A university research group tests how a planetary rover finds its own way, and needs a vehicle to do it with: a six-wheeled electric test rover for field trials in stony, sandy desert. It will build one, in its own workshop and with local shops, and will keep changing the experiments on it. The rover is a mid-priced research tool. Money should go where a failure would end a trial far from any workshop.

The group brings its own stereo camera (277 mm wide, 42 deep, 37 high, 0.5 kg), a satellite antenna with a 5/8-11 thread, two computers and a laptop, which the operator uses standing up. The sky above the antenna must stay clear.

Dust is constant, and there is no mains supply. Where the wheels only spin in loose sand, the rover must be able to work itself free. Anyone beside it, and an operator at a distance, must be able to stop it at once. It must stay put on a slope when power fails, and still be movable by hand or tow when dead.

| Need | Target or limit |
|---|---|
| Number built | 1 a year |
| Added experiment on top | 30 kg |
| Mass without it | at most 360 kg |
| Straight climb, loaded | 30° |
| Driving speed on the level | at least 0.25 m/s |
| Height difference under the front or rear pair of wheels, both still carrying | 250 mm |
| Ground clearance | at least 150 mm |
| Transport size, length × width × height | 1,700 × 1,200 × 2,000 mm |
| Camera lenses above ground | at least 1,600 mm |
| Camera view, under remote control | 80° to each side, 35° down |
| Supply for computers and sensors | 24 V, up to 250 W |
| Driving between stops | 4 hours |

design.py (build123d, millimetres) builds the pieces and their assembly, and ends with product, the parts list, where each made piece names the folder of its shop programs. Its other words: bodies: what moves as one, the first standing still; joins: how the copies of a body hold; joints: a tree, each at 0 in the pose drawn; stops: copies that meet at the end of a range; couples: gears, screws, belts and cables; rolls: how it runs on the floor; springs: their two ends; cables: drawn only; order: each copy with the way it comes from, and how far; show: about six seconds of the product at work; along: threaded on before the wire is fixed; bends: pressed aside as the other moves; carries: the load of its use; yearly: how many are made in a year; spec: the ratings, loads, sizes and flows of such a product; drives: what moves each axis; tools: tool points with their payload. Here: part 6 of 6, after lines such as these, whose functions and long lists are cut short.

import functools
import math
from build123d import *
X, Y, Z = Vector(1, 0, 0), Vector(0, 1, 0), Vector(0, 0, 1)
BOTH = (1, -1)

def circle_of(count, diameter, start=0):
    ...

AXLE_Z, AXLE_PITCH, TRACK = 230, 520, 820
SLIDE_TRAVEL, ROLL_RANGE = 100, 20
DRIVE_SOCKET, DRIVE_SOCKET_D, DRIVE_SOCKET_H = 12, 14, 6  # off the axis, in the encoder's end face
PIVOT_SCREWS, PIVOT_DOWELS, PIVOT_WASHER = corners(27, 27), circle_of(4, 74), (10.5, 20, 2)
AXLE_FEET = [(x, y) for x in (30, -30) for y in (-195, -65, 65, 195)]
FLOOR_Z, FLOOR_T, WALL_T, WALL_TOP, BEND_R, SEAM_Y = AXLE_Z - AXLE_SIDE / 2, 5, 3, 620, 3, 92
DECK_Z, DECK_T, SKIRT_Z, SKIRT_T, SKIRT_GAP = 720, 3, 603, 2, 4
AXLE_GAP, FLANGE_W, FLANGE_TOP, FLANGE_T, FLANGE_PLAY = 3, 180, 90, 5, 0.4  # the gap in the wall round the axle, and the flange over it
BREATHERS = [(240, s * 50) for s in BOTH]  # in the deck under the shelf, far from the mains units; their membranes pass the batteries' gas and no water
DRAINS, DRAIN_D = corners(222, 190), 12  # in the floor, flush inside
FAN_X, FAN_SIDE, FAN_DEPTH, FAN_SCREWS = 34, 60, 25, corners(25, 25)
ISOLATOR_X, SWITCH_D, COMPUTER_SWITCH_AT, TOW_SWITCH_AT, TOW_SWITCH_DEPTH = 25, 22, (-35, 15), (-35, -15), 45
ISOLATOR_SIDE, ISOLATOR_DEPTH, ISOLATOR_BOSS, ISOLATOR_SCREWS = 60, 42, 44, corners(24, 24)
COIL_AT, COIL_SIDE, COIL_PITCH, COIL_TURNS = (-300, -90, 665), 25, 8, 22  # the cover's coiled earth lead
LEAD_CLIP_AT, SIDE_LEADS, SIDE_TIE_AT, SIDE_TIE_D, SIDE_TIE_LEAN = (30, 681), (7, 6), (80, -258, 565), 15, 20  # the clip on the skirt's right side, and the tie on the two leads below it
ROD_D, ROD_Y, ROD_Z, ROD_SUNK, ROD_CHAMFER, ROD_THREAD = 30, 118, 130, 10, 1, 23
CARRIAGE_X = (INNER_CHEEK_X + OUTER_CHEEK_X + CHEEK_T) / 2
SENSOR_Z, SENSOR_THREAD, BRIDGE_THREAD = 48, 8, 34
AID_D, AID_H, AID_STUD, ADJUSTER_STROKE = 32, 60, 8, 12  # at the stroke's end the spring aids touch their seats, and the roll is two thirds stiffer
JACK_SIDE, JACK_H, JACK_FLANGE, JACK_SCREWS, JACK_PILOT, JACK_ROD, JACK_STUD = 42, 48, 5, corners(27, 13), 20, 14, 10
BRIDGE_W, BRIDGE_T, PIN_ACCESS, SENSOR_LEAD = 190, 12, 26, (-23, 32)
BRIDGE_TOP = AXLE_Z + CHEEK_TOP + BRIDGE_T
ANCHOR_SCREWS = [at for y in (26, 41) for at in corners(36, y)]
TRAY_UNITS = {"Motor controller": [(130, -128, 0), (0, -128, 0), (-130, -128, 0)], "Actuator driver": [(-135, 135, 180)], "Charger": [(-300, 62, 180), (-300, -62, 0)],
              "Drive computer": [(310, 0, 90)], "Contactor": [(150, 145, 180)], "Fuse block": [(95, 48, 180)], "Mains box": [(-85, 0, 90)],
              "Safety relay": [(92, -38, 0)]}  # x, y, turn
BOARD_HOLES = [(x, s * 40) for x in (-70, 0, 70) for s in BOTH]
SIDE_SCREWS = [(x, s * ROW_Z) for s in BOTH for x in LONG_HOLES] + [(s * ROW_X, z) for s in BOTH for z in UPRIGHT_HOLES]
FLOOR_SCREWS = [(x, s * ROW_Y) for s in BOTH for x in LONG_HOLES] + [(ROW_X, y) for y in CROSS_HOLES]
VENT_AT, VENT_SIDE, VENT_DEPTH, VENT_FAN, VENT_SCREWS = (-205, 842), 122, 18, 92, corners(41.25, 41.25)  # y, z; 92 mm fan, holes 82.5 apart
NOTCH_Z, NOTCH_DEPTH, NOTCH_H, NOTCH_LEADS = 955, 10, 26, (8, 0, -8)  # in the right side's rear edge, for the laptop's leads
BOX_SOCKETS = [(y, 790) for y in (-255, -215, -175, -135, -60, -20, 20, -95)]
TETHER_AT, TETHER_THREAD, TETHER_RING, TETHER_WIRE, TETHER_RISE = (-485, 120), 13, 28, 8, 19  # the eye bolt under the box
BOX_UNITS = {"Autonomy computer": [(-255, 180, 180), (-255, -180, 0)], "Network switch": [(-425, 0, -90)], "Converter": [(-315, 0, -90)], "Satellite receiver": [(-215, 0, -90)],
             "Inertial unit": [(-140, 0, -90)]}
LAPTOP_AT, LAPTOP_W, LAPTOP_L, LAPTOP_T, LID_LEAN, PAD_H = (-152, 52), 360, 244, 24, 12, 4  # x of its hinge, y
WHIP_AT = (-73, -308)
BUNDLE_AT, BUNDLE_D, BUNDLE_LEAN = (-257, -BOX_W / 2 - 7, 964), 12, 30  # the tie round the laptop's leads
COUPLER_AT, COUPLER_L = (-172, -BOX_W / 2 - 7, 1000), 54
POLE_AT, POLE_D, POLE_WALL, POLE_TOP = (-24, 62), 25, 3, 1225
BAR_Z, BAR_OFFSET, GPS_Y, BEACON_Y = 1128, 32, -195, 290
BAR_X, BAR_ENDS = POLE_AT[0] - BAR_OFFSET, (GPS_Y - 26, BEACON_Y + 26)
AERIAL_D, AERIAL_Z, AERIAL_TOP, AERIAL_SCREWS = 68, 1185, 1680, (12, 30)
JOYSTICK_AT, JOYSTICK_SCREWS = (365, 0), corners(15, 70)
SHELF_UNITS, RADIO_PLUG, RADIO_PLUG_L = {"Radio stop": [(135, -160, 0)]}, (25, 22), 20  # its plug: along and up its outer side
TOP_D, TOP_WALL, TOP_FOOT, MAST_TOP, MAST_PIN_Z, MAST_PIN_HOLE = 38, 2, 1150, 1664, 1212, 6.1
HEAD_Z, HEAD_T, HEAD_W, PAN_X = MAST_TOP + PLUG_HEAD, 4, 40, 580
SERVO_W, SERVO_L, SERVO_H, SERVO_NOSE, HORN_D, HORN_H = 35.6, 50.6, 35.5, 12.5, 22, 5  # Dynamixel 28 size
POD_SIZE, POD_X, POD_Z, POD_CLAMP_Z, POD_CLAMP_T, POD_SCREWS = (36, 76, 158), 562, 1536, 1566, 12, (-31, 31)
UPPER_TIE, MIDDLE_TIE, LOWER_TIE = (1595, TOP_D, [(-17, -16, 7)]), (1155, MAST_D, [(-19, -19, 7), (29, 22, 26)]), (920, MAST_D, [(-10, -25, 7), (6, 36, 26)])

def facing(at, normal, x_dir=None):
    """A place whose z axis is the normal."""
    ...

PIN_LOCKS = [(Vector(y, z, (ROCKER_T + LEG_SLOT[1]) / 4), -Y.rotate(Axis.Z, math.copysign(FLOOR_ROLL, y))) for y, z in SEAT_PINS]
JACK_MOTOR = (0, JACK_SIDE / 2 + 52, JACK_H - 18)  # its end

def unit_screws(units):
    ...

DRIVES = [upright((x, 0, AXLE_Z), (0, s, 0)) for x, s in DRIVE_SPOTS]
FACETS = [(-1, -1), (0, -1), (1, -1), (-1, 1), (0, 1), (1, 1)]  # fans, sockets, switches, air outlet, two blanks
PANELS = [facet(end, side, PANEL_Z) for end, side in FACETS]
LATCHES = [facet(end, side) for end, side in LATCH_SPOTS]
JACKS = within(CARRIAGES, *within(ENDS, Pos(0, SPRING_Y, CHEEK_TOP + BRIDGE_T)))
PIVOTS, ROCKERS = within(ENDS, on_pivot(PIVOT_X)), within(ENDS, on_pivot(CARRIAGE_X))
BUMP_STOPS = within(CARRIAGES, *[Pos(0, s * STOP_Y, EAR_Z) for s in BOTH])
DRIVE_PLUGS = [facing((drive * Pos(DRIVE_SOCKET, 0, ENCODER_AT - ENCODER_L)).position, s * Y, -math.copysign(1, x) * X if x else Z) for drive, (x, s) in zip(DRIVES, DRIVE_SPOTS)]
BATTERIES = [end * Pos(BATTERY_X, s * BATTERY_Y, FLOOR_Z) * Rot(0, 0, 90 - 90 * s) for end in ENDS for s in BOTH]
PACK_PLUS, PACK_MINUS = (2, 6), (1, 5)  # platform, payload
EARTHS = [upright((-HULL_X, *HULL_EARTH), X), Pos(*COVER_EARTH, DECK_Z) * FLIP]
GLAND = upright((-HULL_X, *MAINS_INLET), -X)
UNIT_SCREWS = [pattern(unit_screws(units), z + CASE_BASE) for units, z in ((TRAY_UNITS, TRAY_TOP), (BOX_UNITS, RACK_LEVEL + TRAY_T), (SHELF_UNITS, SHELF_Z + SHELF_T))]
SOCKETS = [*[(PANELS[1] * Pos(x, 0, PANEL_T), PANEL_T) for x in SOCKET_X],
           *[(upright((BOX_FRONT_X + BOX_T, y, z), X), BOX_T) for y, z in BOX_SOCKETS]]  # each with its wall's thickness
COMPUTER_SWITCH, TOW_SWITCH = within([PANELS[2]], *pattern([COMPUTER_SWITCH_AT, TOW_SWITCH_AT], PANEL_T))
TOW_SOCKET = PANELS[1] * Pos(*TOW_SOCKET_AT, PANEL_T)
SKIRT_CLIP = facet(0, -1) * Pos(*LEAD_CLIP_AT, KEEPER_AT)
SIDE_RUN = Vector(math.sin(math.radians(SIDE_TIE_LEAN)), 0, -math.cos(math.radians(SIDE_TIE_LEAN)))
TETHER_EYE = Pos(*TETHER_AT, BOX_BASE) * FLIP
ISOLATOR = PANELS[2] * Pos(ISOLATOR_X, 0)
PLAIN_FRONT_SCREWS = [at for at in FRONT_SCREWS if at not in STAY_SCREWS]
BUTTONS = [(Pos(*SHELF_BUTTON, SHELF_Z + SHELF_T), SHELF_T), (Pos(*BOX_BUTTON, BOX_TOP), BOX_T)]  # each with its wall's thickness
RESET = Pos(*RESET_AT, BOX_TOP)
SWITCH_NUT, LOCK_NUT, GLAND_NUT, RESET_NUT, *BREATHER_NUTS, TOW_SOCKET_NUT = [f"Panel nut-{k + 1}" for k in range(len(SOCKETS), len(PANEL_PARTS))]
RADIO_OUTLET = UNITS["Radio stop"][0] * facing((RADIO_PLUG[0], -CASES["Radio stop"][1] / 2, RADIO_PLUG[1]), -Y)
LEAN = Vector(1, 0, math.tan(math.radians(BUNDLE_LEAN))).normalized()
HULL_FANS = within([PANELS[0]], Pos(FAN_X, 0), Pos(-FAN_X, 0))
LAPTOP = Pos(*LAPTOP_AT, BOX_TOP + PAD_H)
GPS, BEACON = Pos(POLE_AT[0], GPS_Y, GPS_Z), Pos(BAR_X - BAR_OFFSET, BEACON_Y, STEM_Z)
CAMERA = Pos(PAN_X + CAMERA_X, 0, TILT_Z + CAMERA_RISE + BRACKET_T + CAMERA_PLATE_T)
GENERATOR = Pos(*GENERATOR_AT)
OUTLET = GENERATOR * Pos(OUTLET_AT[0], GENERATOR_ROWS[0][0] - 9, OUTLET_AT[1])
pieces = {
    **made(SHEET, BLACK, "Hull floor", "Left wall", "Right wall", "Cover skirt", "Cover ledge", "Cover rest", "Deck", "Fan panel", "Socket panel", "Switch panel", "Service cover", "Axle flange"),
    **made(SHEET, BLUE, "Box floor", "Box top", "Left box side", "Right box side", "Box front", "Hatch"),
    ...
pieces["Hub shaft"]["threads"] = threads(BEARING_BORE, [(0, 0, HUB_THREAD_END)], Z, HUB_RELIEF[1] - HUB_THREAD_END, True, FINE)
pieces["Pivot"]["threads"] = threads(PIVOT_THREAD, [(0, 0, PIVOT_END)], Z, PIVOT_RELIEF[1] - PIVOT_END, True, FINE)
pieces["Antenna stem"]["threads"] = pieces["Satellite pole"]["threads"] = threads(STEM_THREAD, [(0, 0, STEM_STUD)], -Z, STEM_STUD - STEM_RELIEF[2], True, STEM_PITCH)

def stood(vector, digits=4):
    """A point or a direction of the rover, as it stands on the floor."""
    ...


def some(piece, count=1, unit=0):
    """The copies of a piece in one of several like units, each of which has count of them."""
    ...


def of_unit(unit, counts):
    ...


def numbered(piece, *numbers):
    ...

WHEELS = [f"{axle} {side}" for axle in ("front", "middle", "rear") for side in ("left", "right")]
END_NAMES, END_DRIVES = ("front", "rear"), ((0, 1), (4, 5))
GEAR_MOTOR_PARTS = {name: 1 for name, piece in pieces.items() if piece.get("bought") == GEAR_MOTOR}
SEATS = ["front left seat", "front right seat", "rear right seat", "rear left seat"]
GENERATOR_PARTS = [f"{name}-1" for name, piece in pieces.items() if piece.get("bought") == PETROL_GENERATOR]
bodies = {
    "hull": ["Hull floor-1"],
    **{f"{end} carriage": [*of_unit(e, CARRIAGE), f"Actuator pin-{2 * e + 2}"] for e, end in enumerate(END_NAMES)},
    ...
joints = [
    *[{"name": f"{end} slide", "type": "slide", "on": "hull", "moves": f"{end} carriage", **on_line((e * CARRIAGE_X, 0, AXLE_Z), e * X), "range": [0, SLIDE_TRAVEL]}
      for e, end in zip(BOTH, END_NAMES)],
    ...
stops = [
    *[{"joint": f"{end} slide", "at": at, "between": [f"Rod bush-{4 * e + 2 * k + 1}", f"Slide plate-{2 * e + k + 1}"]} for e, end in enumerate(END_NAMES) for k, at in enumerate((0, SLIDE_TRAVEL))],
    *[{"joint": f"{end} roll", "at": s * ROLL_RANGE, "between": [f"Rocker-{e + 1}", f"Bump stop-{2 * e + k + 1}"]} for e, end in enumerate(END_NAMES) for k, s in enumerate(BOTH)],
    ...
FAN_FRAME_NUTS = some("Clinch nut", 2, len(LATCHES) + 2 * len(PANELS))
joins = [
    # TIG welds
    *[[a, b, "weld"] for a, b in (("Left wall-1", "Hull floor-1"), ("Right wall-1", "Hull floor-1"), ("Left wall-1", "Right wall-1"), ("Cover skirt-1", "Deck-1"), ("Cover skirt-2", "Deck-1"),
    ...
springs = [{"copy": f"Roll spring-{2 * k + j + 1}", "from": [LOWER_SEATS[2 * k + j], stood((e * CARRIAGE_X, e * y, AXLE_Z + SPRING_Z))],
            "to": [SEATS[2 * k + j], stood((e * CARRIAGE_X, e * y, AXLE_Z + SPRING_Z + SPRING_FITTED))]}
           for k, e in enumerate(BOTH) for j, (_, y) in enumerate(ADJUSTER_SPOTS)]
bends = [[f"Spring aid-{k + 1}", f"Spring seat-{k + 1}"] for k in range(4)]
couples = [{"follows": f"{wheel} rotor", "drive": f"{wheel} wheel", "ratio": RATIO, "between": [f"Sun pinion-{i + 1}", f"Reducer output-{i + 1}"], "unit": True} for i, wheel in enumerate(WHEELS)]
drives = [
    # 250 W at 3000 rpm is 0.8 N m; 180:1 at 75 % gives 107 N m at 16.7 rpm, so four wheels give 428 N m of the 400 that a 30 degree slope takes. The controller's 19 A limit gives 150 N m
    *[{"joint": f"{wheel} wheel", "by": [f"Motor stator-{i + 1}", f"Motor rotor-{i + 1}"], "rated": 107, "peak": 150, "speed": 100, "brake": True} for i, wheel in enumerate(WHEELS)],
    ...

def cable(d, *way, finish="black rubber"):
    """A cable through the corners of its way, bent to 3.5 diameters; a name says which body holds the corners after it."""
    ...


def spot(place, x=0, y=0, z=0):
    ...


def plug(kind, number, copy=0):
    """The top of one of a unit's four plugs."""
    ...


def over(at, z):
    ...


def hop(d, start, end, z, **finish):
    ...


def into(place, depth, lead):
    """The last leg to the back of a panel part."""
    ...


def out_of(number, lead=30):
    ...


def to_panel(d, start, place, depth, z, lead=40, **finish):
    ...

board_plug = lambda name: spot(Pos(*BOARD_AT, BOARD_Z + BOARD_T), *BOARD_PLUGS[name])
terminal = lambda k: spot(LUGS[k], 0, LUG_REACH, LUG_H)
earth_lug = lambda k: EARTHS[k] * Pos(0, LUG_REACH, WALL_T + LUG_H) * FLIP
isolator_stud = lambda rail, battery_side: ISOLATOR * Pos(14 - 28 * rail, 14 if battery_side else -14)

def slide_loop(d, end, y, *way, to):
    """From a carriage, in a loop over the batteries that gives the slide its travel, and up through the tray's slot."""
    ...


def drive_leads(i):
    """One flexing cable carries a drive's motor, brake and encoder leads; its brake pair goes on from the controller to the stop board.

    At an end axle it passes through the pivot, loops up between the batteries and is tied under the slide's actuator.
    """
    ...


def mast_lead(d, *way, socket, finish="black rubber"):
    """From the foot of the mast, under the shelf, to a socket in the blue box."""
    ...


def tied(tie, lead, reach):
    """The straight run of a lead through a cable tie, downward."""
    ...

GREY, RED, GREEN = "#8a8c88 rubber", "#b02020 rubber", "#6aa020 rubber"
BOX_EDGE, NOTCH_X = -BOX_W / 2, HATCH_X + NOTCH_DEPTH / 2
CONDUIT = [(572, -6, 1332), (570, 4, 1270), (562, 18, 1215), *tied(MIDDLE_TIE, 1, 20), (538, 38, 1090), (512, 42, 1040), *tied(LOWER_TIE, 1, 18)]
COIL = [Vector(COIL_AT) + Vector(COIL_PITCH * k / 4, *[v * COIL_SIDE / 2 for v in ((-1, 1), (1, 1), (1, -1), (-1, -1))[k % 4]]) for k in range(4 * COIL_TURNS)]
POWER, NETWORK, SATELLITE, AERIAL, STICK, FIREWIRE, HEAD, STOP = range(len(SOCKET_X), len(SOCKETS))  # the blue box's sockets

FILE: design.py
# Rails. Battery, red, return and earth leads are single cores; every other cable has its return among its cores.
#   Mains: generator, 230 V 3.9 A, by the plug with its 6 A residual current and overload breaker and the gland to the mains box, and on to both chargers (1.5 mm2, with earth).
#     The earth bar is wired to a screw of its own in the hull, and that by a coiled lead, 2.2 m long, to a stud in the cover.
#   Overloads trip the breaker in the plug or in the isolator, and both are reset from outside. The terminal fuses only back them up against a dead short.
#   Charging: each charger (10 A, 2.5 mm2) feeds its rail by a 15 A way of the fuse block. The isolator's auxiliary contact enables both, so they never run without the hull's fans.
#   Platform: front batteries in series, 24 V, 80 A steady and 135 A peak (25 mm2), by a 150 A terminal fuse, the isolator's 100 A pole and the fuse block to the contactor; its fused outlets feed
#     the three motor controllers (38 A peak each, 10 mm2) and the actuator driver (20 A). The stop board (4 A), the drive computer (1 A) and the fans are fed ahead of it.
#     The stop board feeds the safety relay (J8) and, by a 1 A fuse and hull socket 3, the radio stop (J11) for as long as the isolator is on or a carried battery feeds the tow socket.
#   Payload: rear batteries in series, 24 V 12 A (6 mm2), by a 30 A terminal fuse, the 20 A pole, fuse block and hull socket 1 to the converter: 24 V to the computers, switch and fan,
#     19 V to the laptop, 16 V to the head's servos, 12 V to the satellite receiver. Camera, joystick and inertial unit are fed by their data leads.
# Each wheel: motor (19 A peak, 2.5 mm2) and encoder to its axle's controller, brake (0.5 A) to one of the stop board's J1 to J6.
# Each end axle: slide actuator (6 A), both jacks (2 A), their potentiometers and the roll sensor to the actuator driver.
# Controllers and driver take their orders from the drive computer by a serial chain, which also carries their enable line and brake outputs.
# Stop loop: two channels, watched for cross faults, from the safety relay through the tow switch, the computer's watchdog and, by hull socket 3, the radio stop and
#   the buttons on the shelf and the blue box. Only the reset switch beside the laptop arms the relay again, and only if the contactor's mirror contact shows it open.
#   One output feeds the contactor's coil (J9), the beacon and the brakes, which have no other supply; a second feeds the enable line, and the third tells the computer.
# Brakes: each controller lifts its axle's pair by a relay of its own (J10) once it holds torque, and sets them again to park.
# Towing: the key switch opens both channels of the stop loop on its way from run to tow, so turning it lifts no brake. At tow it bypasses the watchdog, keeps the enable line open
#   and closes J12, which takes the controllers' place at the brake relays. The brakes lift only when the reset switch on the blue box is then pressed, clear of the wheels,
#   and either button or the radio stop sets them again. With flat batteries the charger feeds this, or a carried 24 V battery (5 A) does,
#   by the tow socket and a 10 A way of the fuse block; the isolator, turned off, parts it from the flat ones. Each brake also has its release screws.
cables = [
    *[lead for i in range(6) for lead in drive_leads(i)],
    # batteries, isolator, fuses, contactor
    *[hop(9, terminal(a), terminal(b), 402) for a, b in ((0, 3), (4, 7))],

    *[lead for rail, (d, z) in enumerate(((9, 566), (6, 584))) for lead in (
        to_panel(d, terminal(PACK_PLUS[rail]), isolator_stud(rail, True), ISOLATOR_DEPTH, z + 9, 30, finish=RED),
        to_panel(d, plug("Fuse block", 0), isolator_stud(rail, False), ISOLATOR_DEPTH, z, 48, finish=RED), hop(d, terminal(PACK_MINUS[rail]), plug("Fuse block", 3), z - 4),
        hop(5, plug("Charger", 0, rail), plug("Fuse block", 2), 596 + 6 * rail, finish=RED), hop(5, plug("Charger", 1, rail), plug("Fuse block", 3), 590),
        to_panel(3, plug("Charger", 2, rail), ISOLATOR, ISOLATOR_DEPTH, 608, 14))],
    hop(9, plug("Fuse block", 1), plug("Contactor", 0), 540, finish=RED),
    *[hop(7, plug("Contactor", 1), plug("Motor controller", 0, k), 560 + 9 * k, finish=RED) for k in range(3)],
    *[hop(7, plug("Fuse block", 3), plug("Motor controller", 0, k), 555 + 9 * k) for k in range(3)],
    hop(5, plug("Contactor", 2), plug("Actuator driver", 0), 553, finish=RED), hop(5, plug("Fuse block", 3), plug("Actuator driver", 0), 541),
    hop(5, plug("Fuse block", 2), board_plug("J7"), 515), hop(4, plug("Fuse block", 2), plug("Drive computer", 0), 552),
    # mains and earth
    *[hop(6, plug("Mains box", 1 + k), plug("Charger", 3, k), 548, finish=GREY) for k in range(2)],
    to_panel(3.5, plug("Mains box", 3), earth_lug(0), 0, 592, 16, finish=GREEN),
    cable(3.5, *reversed(into(earth_lug(0), 0, 22)), over(into(earth_lug(0), 0, 22)[0], COIL_AT[2]), *COIL, *into(earth_lug(1), 0, 30), finish=GREEN),
    *[to_panel(3, plug("Fuse block", 2), fan, FAN_DEPTH - 2, 605, 20) for fan in HULL_FANS],
    to_panel(6, plug("Fuse block", 2), SOCKETS[0][0], 14, 580, 25),
    to_panel(5, plug("Fuse block", 2), TOW_SOCKET, 14, 613, 24),
    # stop loop and signals
    to_panel(5, plug("Safety relay", 0), SOCKETS[2][0], 14, 560, 20), to_panel(4, board_plug("J11"), SOCKETS[2][0], 14, 568, 26), hop(5, board_plug("J8"), plug("Safety relay", 1), 526),
    hop(4, board_plug("J9"), plug("Contactor", 3), 528), hop(3, plug("Safety relay", 2), plug("Contactor", 3), 533), hop(3, plug("Safety relay", 3), plug("Drive computer", 1), 556),
    hop(4, plug("Motor controller", 3, 1), board_plug("J10"), 511),
    hop(4, plug("Drive computer", 2), plug("Motor controller", 3, 0), 548), *[hop(4, plug("Motor controller", 3, k), plug("Motor controller", 3, k + 1), 504) for k in range(2)],
    hop(4, plug("Motor controller", 3, 2), plug("Actuator driver", 3), 515), to_panel(5, plug("Drive computer", 3), SOCKETS[1][0], 14, 550, 22),
    to_panel(3, plug("Drive computer", 1), COMPUTER_SWITCH, 26, 548, 14),
    *[to_panel(d, start, TOW_SWITCH * Pos(*lay), TOW_SWITCH_DEPTH, z, 20) for (d, start, z), lay in zip((
        (5, plug("Safety relay", 3), 564), (4, plug("Drive computer", 1), 553), (3, board_plug("J12"), 544), (3, plug("Motor controller", 3, 0), 512)), circle_of(4, 12, 45))],
    *[cable(5, (e * 146, 0, AXLE_Z + ROD_Z + 54), (e * 174, 0, AXLE_Z + ROD_Z + 54), (e * 174, 0, 516), over(plug("Actuator driver", 1 + k), 516), plug("Actuator driver", 1 + k))
      for k, e in enumerate(BOTH)],
    *[slide_loop(3, k, y, (x, e * 8, z), (x, y, z), (x, y, BRIDGE_TOP + 14), (x - e * 40, y, BRIDGE_TOP + 14), to=plug("Actuator driver", 3))
      for k, e in enumerate(BOTH) for x, y, z in [(e * (CARRIAGE_X + SENSOR_LEAD[0]), e * SENSOR_LEAD[1], AXLE_Z + SENSOR_Z)]],
    *[slide_loop(4, k // 2, y, *[(e * (CARRIAGE_X - JACK_SIDE / 2 - lead), y, BRIDGE_TOP + JACK_MOTOR[2]) for lead in (0, 40)], to=plug("Actuator driver", 1 + k // 2))
      for k, jack in enumerate(JACKS) for e, y in [(BOTH[k // 2], jack.position.Y)]],
    # generator to mains box, with slack for the rear axle's slide and roll
    cable(8, "rear axle", spot(OUTLET, 36, -30, -10), spot(OUTLET, 78, -30, -10), spot(OUTLET, 110, -30, 52), spot(OUTLET, 168, -22, 30), "hull", (-500, -185, 440), (-502, -130, 450),
          spot(GLAND, z=52), spot(GLAND, z=-44), over(spot(GLAND, z=-44), 560), over(plug("Mains box", 0), 560), plug("Mains box", 0), finish=GREY),
    cable(5, "rear axle", spot(OUTLET, -36, -40, 4), spot(OUTLET, -54, -58, -8), spot(OUTLET, -40, -68, -52), spot(OUTLET, 16, -68, -50), spot(OUTLET, 34, -68, -4),
          spot(OUTLET, 22, -50, 22), finish=GREY),  # the plug's keeper cord
    # A tether from the generator's handle to the eye under the blue box. Its bight hangs between generator and hull: it is 550 long, and full slide with full roll takes 340
    cable(6, "rear axle", *[spot(GENERATOR, x, 22 - 2 * k, z) for k, (x, z) in enumerate(((24, 366), (24, 353), (-24, 353), (-24, 384), (24, 384)))], "hull", (-565, 115, 716), (-500, 178, 716),
          (-490, 178, 530), (-490, 130, 530), *[spot(TETHER_EYE, x, y, z) for x, y, z in ((-14, -4, 60), (-14, -2, TETHER_RISE + 5), (14, 0, TETHER_RISE + 5), (14, 2, 50), (-12, 2, 56))]),
    # hull to blue box and shelf
    *[cable(d, *out_of(k, 22), (70 + 10 * k, -272, 505), *[Vector(SIDE_TIE_AT) + SIDE_RUN * reach + SIDE_RUN.cross(Y) * lay for reach in (22, -22)],
            *[spot(SKIRT_CLIP, lay, rise, 6) for rise in (-24, 45)], (LEAD_CLIP_AT[0] + lay, BOX_SOCKETS[k][0], 790), spot(SOCKETS[POWER + k][0], z=28))
      for k, (d, lay) in enumerate(zip(SIDE_LEADS, (-3.3, 3.8)))],
    cable(5, *out_of(2, 16), (-20, -250, 540), (150, -242, 690), spot(RADIO_OUTLET, z=RADIO_PLUG_L + 30) - Z * 50, spot(RADIO_OUTLET, z=RADIO_PLUG_L + 24), spot(RADIO_OUTLET, z=RADIO_PLUG_L)),
    cable(4, plug("Radio stop", 0), over(plug("Radio stop", 0), 860), (50, -100, 860), (50, -100, 748), *into(BUTTONS[0][0] * Pos(0, -3), 36, 27)),
    cable(4, *reversed(into(BUTTONS[0][0] * Pos(0, 3), 36, 36)), (36, -95, 739), *reversed(out_of(STOP, 50))),
    cable(3, plug("Radio stop", 3), over(plug("Radio stop", 3), 880), (0, -300, 900), (-40, WHIP_AT[1], 1038), (WHIP_AT[0] + 14, WHIP_AT[1], 1038)),
    cable(4, plug("Radio stop", 2), over(plug("Radio stop", 2), 890), (0, 95, 900), (0, 95, 1095), (BAR_X, 110, 1108), (BAR_X, BEACON_Y - 55, 1108),
          (BAR_X - BAR_OFFSET, BEACON_Y - 45, 1108), (BAR_X - BAR_OFFSET, BEACON_Y - 30, 1140), spot(BEACON, 0, -27, 0)),
    # antennas, joystick, camera and head
    cable(5, spot(GPS, 30, -18, 19), spot(GPS, 40, -30, -20), *[spot(GPS, 17, 0, z) for z in (-110, -560)], (8, -210, 1165), (8, -210, 1040), (10, -175, 790),
          spot(SOCKETS[SATELLITE][0], z=28)),
    cable(6, (POLE_AT[0], POLE_AT[1] - 27, AERIAL_Z), (POLE_AT[0], POLE_AT[1] - 27, 1160), (14, 30, 1100), (14, -135, 850), (14, -135, 790), spot(SOCKETS[AERIAL][0], z=28)),
    cable(4, (JOYSTICK_AT[0] - 93, 0, 825), (230, 0, 825), (50, -60, 830), *reversed(out_of(STICK, 30))),
    # The camera's lead stands in a loop behind it, with slack for full pan and full tilt together
    mast_lead(7, "camera", spot(CAMERA, -35, -85, 18), spot(CAMERA, -88, -100, 32), spot(CAMERA, -140, -90, 30), "hull", (476, -50, MAST_TOP), *tied(UPPER_TIE, 0, 8), (494, -24, 1566), (476, 6, 1470), (480, 4, 1330),
              (508, -38, 1270), *tied(MIDDLE_TIE, 0, 30), (494, -14, 1040), *tied(LOWER_TIE, 0, 12), (520, -56, 884), (520, -58, 760), socket=FIREWIRE, finish=GREY),
    cable(26, *CONDUIT),  # a sleeve for the head's leads
    *[mast_lead(4, (POD_X + 18, y, POD_Z - POD_SIZE[2] / 2), (POD_X + 18, y, 1428), (586, y - 16, 1380), *[Vector(at) + Y * y for at in CONDUIT], (526, y + 58, 884), (526, y + 58, 760), socket=HEAD)
      for y in (-4, 4)],
    cable(3, (POD_X + 8, 24, POD_Z + POD_SIZE[2] / 2), (POD_X + 8, 24, HEAD_Z - 37), (562, 34, HEAD_Z - 20), (560, SERVO_W / 2, HEAD_Z - 18)),
    cable(3, (560, -SERVO_W / 2, HEAD_Z - 18), (560, -40, HEAD_Z - 18), (560, -52, HEAD_Z + 18), "pan head", (PAN_X, -45, HEAD_Z + 26), (PAN_X, -SERVO_H / 2, HEAD_Z + 26)),
    cable(3, (552, SERVO_W / 2, HEAD_Z - 10), (552, 56, HEAD_Z - 10), (548, 66, HEAD_Z + 24), "pan head", (PAN_X, 45, HEAD_Z + 30), (PAN_X, SERVO_H / 2, HEAD_Z + 30)),
    # laptop to the notch in the box's side, and inside the box
    *[cable(5, spot(LAPTOP, x, -LAPTOP_W / 2, 12), spot(LAPTOP, x, -LAPTOP_W / 2 - 60, 12), *drop, *[Vector(BUNDLE_AT) + LEAN * reach + Vector(0, *lay) for reach in (22, -22)],
            (-360, BOX_EDGE - 5, 955 - 16 * k), (-450, BOX_EDGE - 5, z), (NOTCH_X, BOX_EDGE - 28, z), (NOTCH_X, -280, z), over(end, z), end, finish=finish)
      for k, (x, drop, end, finish) in enumerate((
          (-110, [(-235, BOX_EDGE - 12, 1046), (-212, BOX_EDGE - 12, 1000)], plug("Network switch", 0), GREY),
          (-75, [(-135, BOX_EDGE - 12, 1046), Vector(COUPLER_AT) + LEAN * 50, Vector(COUPLER_AT) - LEAN * 36], plug("Autonomy computer", 3, 1), GREY),
          (-40, [(-205, BOX_EDGE - 14, 1046), (-198, BOX_EDGE - 18, 1000)], plug("Converter", 0), "black rubber")))
      for z, lay in [(NOTCH_Z + NOTCH_LEADS[k], circle_of(3, 6, 90)[k])]],
    cable(4, *reversed(into(SOCKETS[STOP][0], 14, 24)), over(into(SOCKETS[STOP][0], 14, 24)[0], 950), over(into(BUTTONS[1][0], 36, 44)[0], 950), spot(BUTTONS[1][0], z=-36)),
    cable(3, *reversed(into(BUTTONS[1][0] * Pos(5, 0), 36, 16)), *into(RESET, 26, 26)),
    *[to_panel(d, start, SOCKETS[socket][0], 14, z, 24) for d, start, socket, z in (
        (6, plug("Converter", 3), POWER, 860), (5, plug("Network switch", 3), NETWORK, 870), (5, plug("Satellite receiver", 3), SATELLITE, 850), (6, plug("Network switch", 2), AERIAL, 896),
        (4, plug("Autonomy computer", 2, 1), STICK, 876), (5, plug("Autonomy computer", 3, 0), FIREWIRE, 882), (4, plug("Converter", 2), HEAD, 888), (3, plug("Autonomy computer", 2, 0), HEAD, 904))],
    *[hop(5, plug("Converter", 1), plug("Autonomy computer", 0, k), 850) for k in range(2)], *[hop(5, plug("Network switch", 1), plug("Autonomy computer", 1, k), 862) for k in range(2)],
    hop(4, plug("Converter", 2), plug("Network switch", 2), 830), hop(4, plug("Converter", 2), plug("Satellite receiver", 0), 825),
    hop(3, plug("Satellite receiver", 1), plug("Autonomy computer", 2, 1), 845), hop(3, plug("Inertial unit", 1), plug("Autonomy computer", 2, 0), 845),
    # The box fan's lead has slack with the hatch on its stop
    cable(3, plug("Converter", 0), over(plug("Converter", 0), 950), (-410, -185, 985), (-490, -205, 975), "hatch", (-514, -205, 940), (-514, -205, VENT_AT[1] + VENT_FAN / 2)),
]


# ================================================================ Order of assembly
def put(names, way=None, travel=60):
    names = [names] if isinstance(names, str) else names
    return {"put": names} if way is None else {"put": names, "from": stood(way, 8), "travel": travel}


def put_by(names, *path):
    return {"put": [names] if isinstance(names, str) else names, "path": [stood(move, 8) for move in path]}


def in_place(names, how):
    return {"put": names, "in_place": how}


def group(name, *steps):
    return {"group": name, "steps": list(steps)}


def normal(place):
    return place.z_axis.direction


def hub_steps(i):
    out, n = normal(DRIVES[i]), i + 1
    return [group(f"shaft {n}", put(f"Hub shaft-{n}"), put(some("Wheel stud", 4, i), -out, 35)),
            group(f"hub {n}", put(f"Hub carrier-{n}"), put([f"Bearing cup-{2 * n - 1}", f"Bearing cone-{2 * n - 1}"], out, 40), put(f"Hub seal-{n}", out, 20),
                  put([f"Bearing cup-{2 * n}", f"Bearing cone-{2 * n}"], -out, 50), put(f"@shaft {n}", out, 140), put(f"Hub locknut-{n}", -out, 70), put(f"Hub key-{n}", Z, 20))]


def drive_steps(i):
    out = normal(DRIVES[i])
    return [put(of_unit(i, GEAR_MOTOR_PARTS), out, 280), put(f"@hub {i + 1}", out, 60), put(some("Carrier screw", 4, i), out, 150)]


def plug_steps(axle, window):
    """The plug that lies deeper behind the window goes in first."""
    numbers = sorted((2 * axle, 2 * axle + 1), key=lambda i: DRIVE_PLUGS[i].position.dot(window))
    return [put_by(f"Drive plug-{i + 1}", -normal(DRIVES[i]) * (DRIVE_SOCKET_H + 1), window * 80) for i in numbers]


def end_groups(e):
    """The slide is stacked on its pivot at the bench, where every screw and the locknut lie open."""
    out, n, end = X * BOTH[e], e + 1, END_NAMES[e]
    inner, outer = 2 * e, 2 * e + 1
    bushes = lambda k: of_unit(k, {"Pivot bush": 1, "Rod bush": 2})
    return [group(f"{end} inner cheek", put(f"Cheek-{inner + 1}"), put(bushes(inner), -out, 40), put(f"Roll sensor-{n}", out), put(some("Sensor screw", 2, e), out)),
            group(f"{end} outer cheek", put(f"Cheek-{outer + 1}"), put(bushes(outer), out, 40)),
            group(f"{end} web", put(f"Carriage web-{n}"), put(some("Dowel", 2, inner), -out, 20), put(some("Dowel", 2, outer), out, 20)),
            *[group(f"{kind} {k}", put(f"{seat}-{k}"), put(f"{bush}-{k}", way, 30)) for k in (2 * n - 1, 2 * n)
              for kind, seat, bush, way in (("lower seat", "Spring seat", "Seat bush", out), ("upper seat", "Spring adjuster", "Adjuster bush", Z))],
            group(f"{end} rocker", put(f"Rocker-{n}"), put(f"Sensor magnet-{n}", Z, 20), *[put(f"@lower seat {k}", Z) for k in (2 * n - 1, 2 * n)], put(some("Seat pin", 2, e), out, 70),
                  *[put(name, (ROCKERS[e] * facing(*lock)).z_axis.direction, 20) for name, lock in zip(some("Seat pin screw", 2, e), PIN_LOCKS)]),
            group(f"{end} outer plate", put(f"Slide plate-{outer + 1}"), put(f"Wiper-{n}", -out, 20)),
            group(f"{end} slide", put(f"Pivot-{n}"), put(some("Pivot dowel", 4, e), out, 25), put(f"Pivot sleeve-{2 * n - 1}", out, 20), put(f"@{end} outer plate", -out, 270), put(f"@{end} outer cheek", -out, 160),
                  put(f"Rocker key-{2 * n - 1}", Z, 20), put(f"Rocker key-{2 * n}", -Z, 20), put(f"@{end} rocker", -out, 130), put(f"Rocker set screw-{n}", -Z, 20),
                  put(f"@{end} web", -out, 130), put(some("Web screw", 4, outer), out), put(f"@{end} inner cheek", -out, 70), put(some("Web screw", 4, inner), -out),
                  put(f"Thrust washer-{n}", -out, 30), put(f"Pivot locknut-{n}", -out, 30), put(f"Pivot sleeve-{2 * n}", -out, 20),
                  *[put(of_unit(k, {"Bump stop": 1, "Bump stop plate": 1}), (BUMP_STOPS[k].position.Y * Y).normalized()) for k in (2 * e, 2 * e + 1)],
                  put(some("Bump stop screw", 4, e), -Z), put(some("Guide rod", 2, e), -out, 260), put(f"Slide plate-{inner + 1}", -out, 40), put(some("Rod screw", 2, inner), -out)),
            group(f"{end} bridge", put(f"Bridge-{n}"), put(some("Seat guide", 2, e), Z), *[put(of_unit(k, {"Jack case": 1, "Jack rod": 1}), Z, 70) for k in (2 * e, 2 * e + 1)],
                  put(some("Jack screw", 8, e), Z, 80), *[put(f"@upper seat {k}", -Z) for k in (2 * n - 1, 2 * n)], put(some("Spring aid", 2, e), -Z)),
            group(f"{end} housing", put(f"End axle tube-{n}"), *[put(f"Axle end plate-{i + 1}", normal(DRIVES[i])) for i in END_DRIVES[e]])]


def end_steps(e):
    out, end = X * BOTH[e], END_NAMES[e]
    return [put_by(f"@{end} slide", -out * 32, Z * 500), put(some("Plate foot screw", 4, e), -Z), put(some("Nose screw", 4, e), out), put(some("Rod screw", 2, 2 * e + 1), out),
            put(f"@{end} housing", out),
            *[put_by(name, out * 20, PIVOTS[e].x_axis.direction * math.copysign(3, -x) - Z * math.copysign(3, y), out * 110) for name, (x, y) in zip(some("Pivot washer", 4, e), PIVOT_SCREWS)],
            put(some("Pivot screw", 4, e), out, 130), *[step for i in END_DRIVES[e] for step in drive_steps(i)], *plug_steps(2 * e, out)]


def spring_steps(e):
    return [put(some("Roll spring", 2, e), Z, 400), put(f"@{END_NAMES[e]} bridge", Z, 400), put(some("Bridge washer", 4, e), Z, 300), put(some("Bridge screw", 4, e), Z, 320)]


def panel_steps(k, name):
    out = normal(PANELS[k])
    return [put(name, out), put(f"Panel frame-{k}" if k else "Fan frame-1", out), put(some("Frame screw", 4, k), out)]


def socket_steps(numbers, out):
    return [put(numbered("Connector", *numbers), out), put(numbered("Panel nut", *numbers), -out, 20)]


def unit_steps(units, first_screw, travel, *more):
    names = [name for kind, spots in units.items() for name in some(kind, len(spots))]
    return [put([*names, *more], Z, travel), put(numbered("Unit screw", *range(first_screw + 1, first_screw + len(unit_screws(units)) + 1)), Z, travel)]


def box_screws(first, count):
    return numbered("Box screw", *range(first + 1, first + count + 1))


FLOOR_COUNT, SIDE_COUNT, TRAY_SCREWS, BOX_SCREWS = len(FLOOR_SCREWS), len(SIDE_SCREWS), len(UNIT_SCREWS[0]), len(UNIT_SCREWS[1])
order = [
    *[step for i in range(6) for step in hub_steps(i)],
    *[step for e in range(2) for step in end_groups(e)],
    group("middle axle", put("Middle axle tube-1"), put("Axle end plate-3", Y), put("Axle end plate-4", -Y)),
    *[group(f"strap {k + 1}", put(f"Battery strap-{k + 1}"), put(f"Battery pad-{k + 1}", -Z)) for k in range(4)],
    # hull
    put("Hull floor-1"), put("Left wall-1", Z), put("Right wall-1", Z, 450), put(some("Cover rest", len(FACETS)), Z),
    put_by("@middle axle", Z * AXLE_GAP, Y * 520), put(some("Axle foot screw", len(AXLE_FEET)), -Z), put("Axle flange-1", Y), put("Axle flange-2", -Y),
    *[put_by(nuts, -normal(place) * 35, Z * 220) for nuts, place in (*[(some("Clinch nut", 2, k), place) for k, place in enumerate(LATCHES)],
      *[(some("Clinch nut", 4, k + 2), place) for k, place in enumerate(PANELS)], (FAN_FRAME_NUTS, PANELS[0]))],
    put(some("Drain plug", len(DRAINS)), -Z), put("Grommet-1", Z, 350),
    *drive_steps(2), *drive_steps(3), *plug_steps(1, X), *end_steps(0), *end_steps(1),
    put("Service cover-1", X), put(some("Service screw", 8), X),
    group("anchor", put("Actuator anchor-1"), put(numbered("Dowel", 9, 10), -Z, 20)),
    put("@anchor", Z, 350), put(some("Anchor screw", len(ANCHOR_SCREWS)), Z, 350), put(some("Battery divider", 2), Z, 450), put(some("Divider screw", 4), -Z),
    *[put_by(f"Battery-{k + 1}", Z * 15, Y * math.copysign(3, -place.position.Y), Z * 440) for k, place in enumerate(BATTERIES)],
    *[put(f"@strap {k + 1}", Z, 350) for k in range(4)], put(some("Strap screw", 8), Z, 350),
    put(["Platform fuse-1", "Payload fuse-1"], Z, 280), put(some("Battery lug", 8), Z, 280), put(some("Terminal screw", 8), Z, 280),
    *[put(of_unit(e, {"Actuator case": 1, "Actuator rod": 1}), Z, 300) for e in range(2)], put(some("Actuator pin", 4), Z, 300), in_place(some("Lead tie", 2), "tied"),
    *spring_steps(0), *spring_steps(1),
    put("Tow eye-1", X), put(some("Lower mast bolt", 2), -X, 70), put(some("Mast spacer", 2), X), put("Mast socket-1", X), put("Mast bush-1", Z),
    group("electronics", put("Electronics tray-1"), in_place(some("Tray grommet", 2), "wound"), *unit_steps(TRAY_UNITS, 0, 100),
          put(some("Board standoff", len(BOARD_HOLES)), Z), put("Stop board-1", Z), put(some("Board screw", len(BOARD_HOLES)), Z)),
    put("@electronics", Z, 220), put(some("Tray screw", 4), Z, 220),
    group("fans", put("Fan panel-1"), put(some("Hull fan", 2), -normal(PANELS[0])), put(some("Fan screw", 8), normal(PANELS[0]))),
    group("sockets", put("Socket panel-1"), *socket_steps((1, 2, 3), normal(PANELS[1])), put("Tow socket-1", normal(PANELS[1])), put(TOW_SOCKET_NUT, -normal(PANELS[1]), 20)),
    group("switches", put("Switch panel-1"), put(["Push switch-1", "Tow switch-1"], normal(PANELS[2])), put([SWITCH_NUT, "Switch nut-3"], -normal(PANELS[2])),
          put("Isolator-1", -normal(PANELS[2])), put(some("Isolator screw", 4), normal(PANELS[2]))),
    *[step for k, name in enumerate(("@fans", "@sockets", "@switches", "Fan panel-2", "Blank panel-1", "Blank panel-2")) for step in panel_steps(k, name)],
    put(some("Frame screw", 2, 2 * len(PANELS)), normal(PANELS[0])),
    put(some("Inlet filter", 2), normal(PANELS[0])), put(some("Fan grille", 2), normal(PANELS[0])), put("Outlet filter-1", normal(PANELS[3])),
    put("Mains gland-1", -X), put(GLAND_NUT, X, 20),
    put("Earth screw-1", -X), put("Earth lug-1", normal(EARTHS[0]), 20), put("Earth nut-1", normal(EARTHS[0]), 20),
    # blue box
    group("box top", put("Box top-1"), put("Top handle-1", Z), put(some("Top handle screw", 2), Z), put(some("Top handle nut", 2), -Z),
          put(["Stop button-2", "Push switch-2"], Z), put(["Switch nut-2", RESET_NUT], -Z)),
    group("box front", put("Box front-1"), *socket_steps(range(POWER + 1, len(SOCKETS) + 1), X)),
    group("box", put("Box floor-1"), put("Tether eye-1", -Z), put("Tether nut-1", Z),
          put(some("Long angle", 2), Z), put("Cross angle-1", Z), put(box_screws(0, FLOOR_COUNT), -Z), put("Left box side-1", Y), put("Right box side-1", -Y),
          put(some("Upright angle", 4), Z, 300), put(some("Long angle", 2, 1), Z), put(box_screws(2 * FLOOR_COUNT, SIDE_COUNT), Y), put(box_screws(2 * FLOOR_COUNT + SIDE_COUNT, SIDE_COUNT), -Y),
          put("@box front", X), put("Cross angle-2", Z), put(box_screws(2 * FLOOR_COUNT + 2 * SIDE_COUNT, len(PLAIN_FRONT_SCREWS)), X), put("Lead grommet-1", -X)),
    group("hatch", put("Hatch-1"), put("Vent-1", -X), put("Box fan-1", X), put(some("Vent screw", 4), X), put("Hatch handle-1", -X), put(some("Handle screw", 2), X),
          put(["Lock body-1", "Lock spindle-1"], -X), put(LOCK_NUT, X), put("Lock cam-1", X), put("Cam screw-1", X),
          *[put(of_unit(k, {"Hinge leaf": 1, "Hinge flap": 1}), Vector(-1, 0, 1).normalized()) for k in range(2)], put(some("Flap screw", 4), -X), put(some("Flap nut", 4), X)),
    group("shelf", put("Front shelf-1"), put(some("Shelf post", 6), -Z), put(some("Post screw", 6), Z),
          put("Joystick-1", Z), put(some("Joystick screw", 4), -Z, 110), *unit_steps(SHELF_UNITS, TRAY_SCREWS + BOX_SCREWS, 80, "Radio stop plug-1"),
          put("Stop button-1", Z), put("Switch nut-1", -Z)),
    group("satellite pole", put("Satellite pole-1"), put("Ground plate-1", Z)),
    group("pole", put("Pole foot-1"), put("Antenna pole-1", Z)), group("stay", put("Pole stay-1"), put(some("Stay bush", 2), Z)),
    # cover
    group("cover", put("Deck-1"), put("Earth stud-1", Z), put("Cover skirt-1", -Z), put("Cover skirt-2", -Z, 130), put("Cover ledge-1", -Z), put("Cover gasket-1", -Z),
          put(some("Breather", len(BREATHERS)), Z), put(BREATHER_NUTS, -Z, 130), put("Lead clip-1", -Y),
          *[step for k, place in enumerate(LATCHES) for step in (put(f"Latch keeper-{k + 1}", normal(place)), put(some("Keeper rivet", 2, k), normal(place), 20))],
          put("@pole", Z), put(some("Foot screw", 4), Z), put(some("Foot nut", 4), -Z, 130), put("@shelf", Z), put(some("Post screw", 6, 1), -Z, 130),
          put(some("Box runner", 2), Z), put("@box", Z, 520), put(some("Rubber mount", 4), Z, 330), put(some("Bobbin nut", 4), -Z, 130),
          put("@stay", Z, 240), put(some("Stay screw", 3), X), put("Earth lug-2", -Z, 130), put("Earth nut-2", -Z, 130)),
    put("@cover", Z, 60),
    *[step for k, place in enumerate(LATCHES) for step in (put_by(f"Latch-{k + 1}", Z * 3, normal(place) * 40), put(some("Latch screw", 2, k), normal(place), 20))],
    put("Computer shelf-1", Z, 300), put(some("Bobbin screw", 4), Z, 300), *unit_steps(BOX_UNITS, TRAY_SCREWS, 300),
    put("Hinge rail-1", Z), put("@box top", Z), put(box_screws(FLOOR_COUNT, FLOOR_COUNT), Z), put_by("@hatch", Z * 3, -X * 60), put(some("Hinge screw", 4), Z),
    put("Lashing strap-1", -X, 260), put(some("Laptop pad", 4), Z), put(["Laptop base-1", "Laptop lid-1", "Laptop screen-1"], Z), put("Whip aerial-1", Z),
    in_place(["Lead coupler-1", "Bundle tie-1", "Side tie-1"], "tied"),
    # antenna bar
    group("antenna bar", put("Antenna bar-1"), put("Cross clamp-1", -Y, 330), put("Cross clamp-2", -Y), put("Cross clamp-3", Y), put("Tube cap-1", -Y), put("Tube cap-2", Y),
          put("Antenna stem-1", Z),
          put(numbered("Clamp set screw", 2, 4, 5), -X, 20), put("Clamp set screw-6", X, 20),
          put(["Beacon base-1", "Beacon lens-1"], Z)),
    put("@antenna bar", Z, 130), put("Clamp set screw-1", X, 20), put("@satellite pole", Z, 160), put("Clamp set screw-3", X, 20), put("Satellite antenna-1", Z),
    in_place(some("Pole tie", 2), "tied"), put("Tube aerial-1", Z), put(some("Aerial set screw", 2), X, 30),
    # mast and head
    group("camera", put(["Stereo camera-1", *some("Camera lens", 3)]), put("Camera plate-1", -Z), put(some("Camera end screw", 2), -Z), put("Tilt bracket-1", -Z), put(some("Camera screw", 4), -Z)),
    group("pan servo", put("Head plate-1"), put(["Servo case-1", "Servo horn-1"], -Z), put(some("Servo screw", 4), Z)),
    group("mast", put("Lower mast-1"), put("Mast clamp-1", -Z, 450), put("Mast collar-1", Z), put("Upper mast-1", Z, 160), put("Mast pin-1", -X),
          put("Mast pin nut-1", X), put("Wing screw-1", -X), put("Pod clamp-1", Z, 120),
          put("Pod set screw-1", -X), put("Head interface-1", X), put(some("Pod screw", 2), -X), put("Mast plug-1", Z), put("@pan servo", Z), put(some("Plug screw", 2), Z), put("Pan bracket-1", Z),
          put(some("Horn screw", 4), Z), put(["Servo case-2", "Servo horn-2"], Z), put(some("Servo side screw", 2), -X), put(some("Servo side screw", 2, 1), X), put("@camera", Z),
          put(some("Horn screw", 4, 1), -Y), put(some("Horn screw", 4, 2), Y)),
    put("@mast", Z, 480), put(some("Upper mast bolt", 2), X, 100), put(some("Mast washer", 2), -X, 20), put(some("Mast nut", 2), -X, 20),
    in_place(["Upper cable tie-1", "Middle cable tie-1", "Lower cable tie-1"], "tied"),
    # generator and wheels
    group("generator", put("Rack plate-1"), put("Rack root-1", -Z), put("Rack gusset-1", -Z), put(GENERATOR_PARTS, Z), put(some("Rack latch", 2), X), put(some("Rack latch", 2, 1), -X),
          put(some("Rack latch screw", 8), Z, 30), put(["Mains plug-1", "Plug grip-1"], -Y)),
    put("@generator", -X, 200), put(some("Rack screw", 8), -X),
    *[step for i in range(6) for step in (put(of_unit(i, {"Rim": 1, "Tyre": 1}), normal(DRIVES[i]), 150), put(some("Wheel nut", 4, i), normal(DRIVES[i]), 150))],
]

product = {
    "name": "Robovolc six-wheeled planetary test rover",
    "yearly": 1,
    "pieces": pieces,
    "bodies": bodies,
    "joins": joins,
    "joints": joints,
    "stops": stops,
    "springs": springs,
    "bends": bends,
    "couples": couples,
    "drives": drives,
    "rolls": {"along": stood(X), "wheels": [[f"{wheel} wheel", f"Tyre-{i + 1}"] for i, wheel in enumerate(WHEELS)]},
    "tools": [{"on": "Deck-1", "at": [0, 0, DECK_Z], "payload_kg": 30}],
    "carries": [{"on": ["Deck-1"], "newtons": 300}],
    "cables": cables,
    "order": order,
    "show": [
        {"move": {"pan": 60, "tilt": 25}, "seconds": 0.8},
        {"move": {"pan": -60, **{seat: ADJUSTER_STROKE for seat in SEATS}}, "seconds": 1},
        {"move": {"roll": 500, "pan": 0, "tilt": 30}, "seconds": 1.5},
        {"move": {"roll": 800, "front slide": SLIDE_TRAVEL}, "seconds": 1},
        {"move": {"roll": 1100, "rear slide": SLIDE_TRAVEL}, "seconds": 1},
        {"move": {"roll": 1400, "front slide": 0, "rear slide": 0, "tilt": 0, **{seat: 0 for seat in SEATS}}, "seconds": 1},
    ],
    "spec": {"grams": 320000, "size": [1060, 1540, 1885], "volts": 24,
             "flows": [{"of": "air", "in": stood((*BREATHERS[0], DECK_Z - 9)), "out": stood((BREATHERS[0][0] + 9.5, BREATHERS[0][1], DECK_Z + 8)), "bore": 2.5},
                       {"of": "water", "in": stood((*DRAINS[0], FLOOR_Z - 1)), "out": stood((DRAINS[0][0], DRAINS[0][1] + 7, FLOOR_Z - FLOOR_T - 2)), "bore": 1.5}]},
}
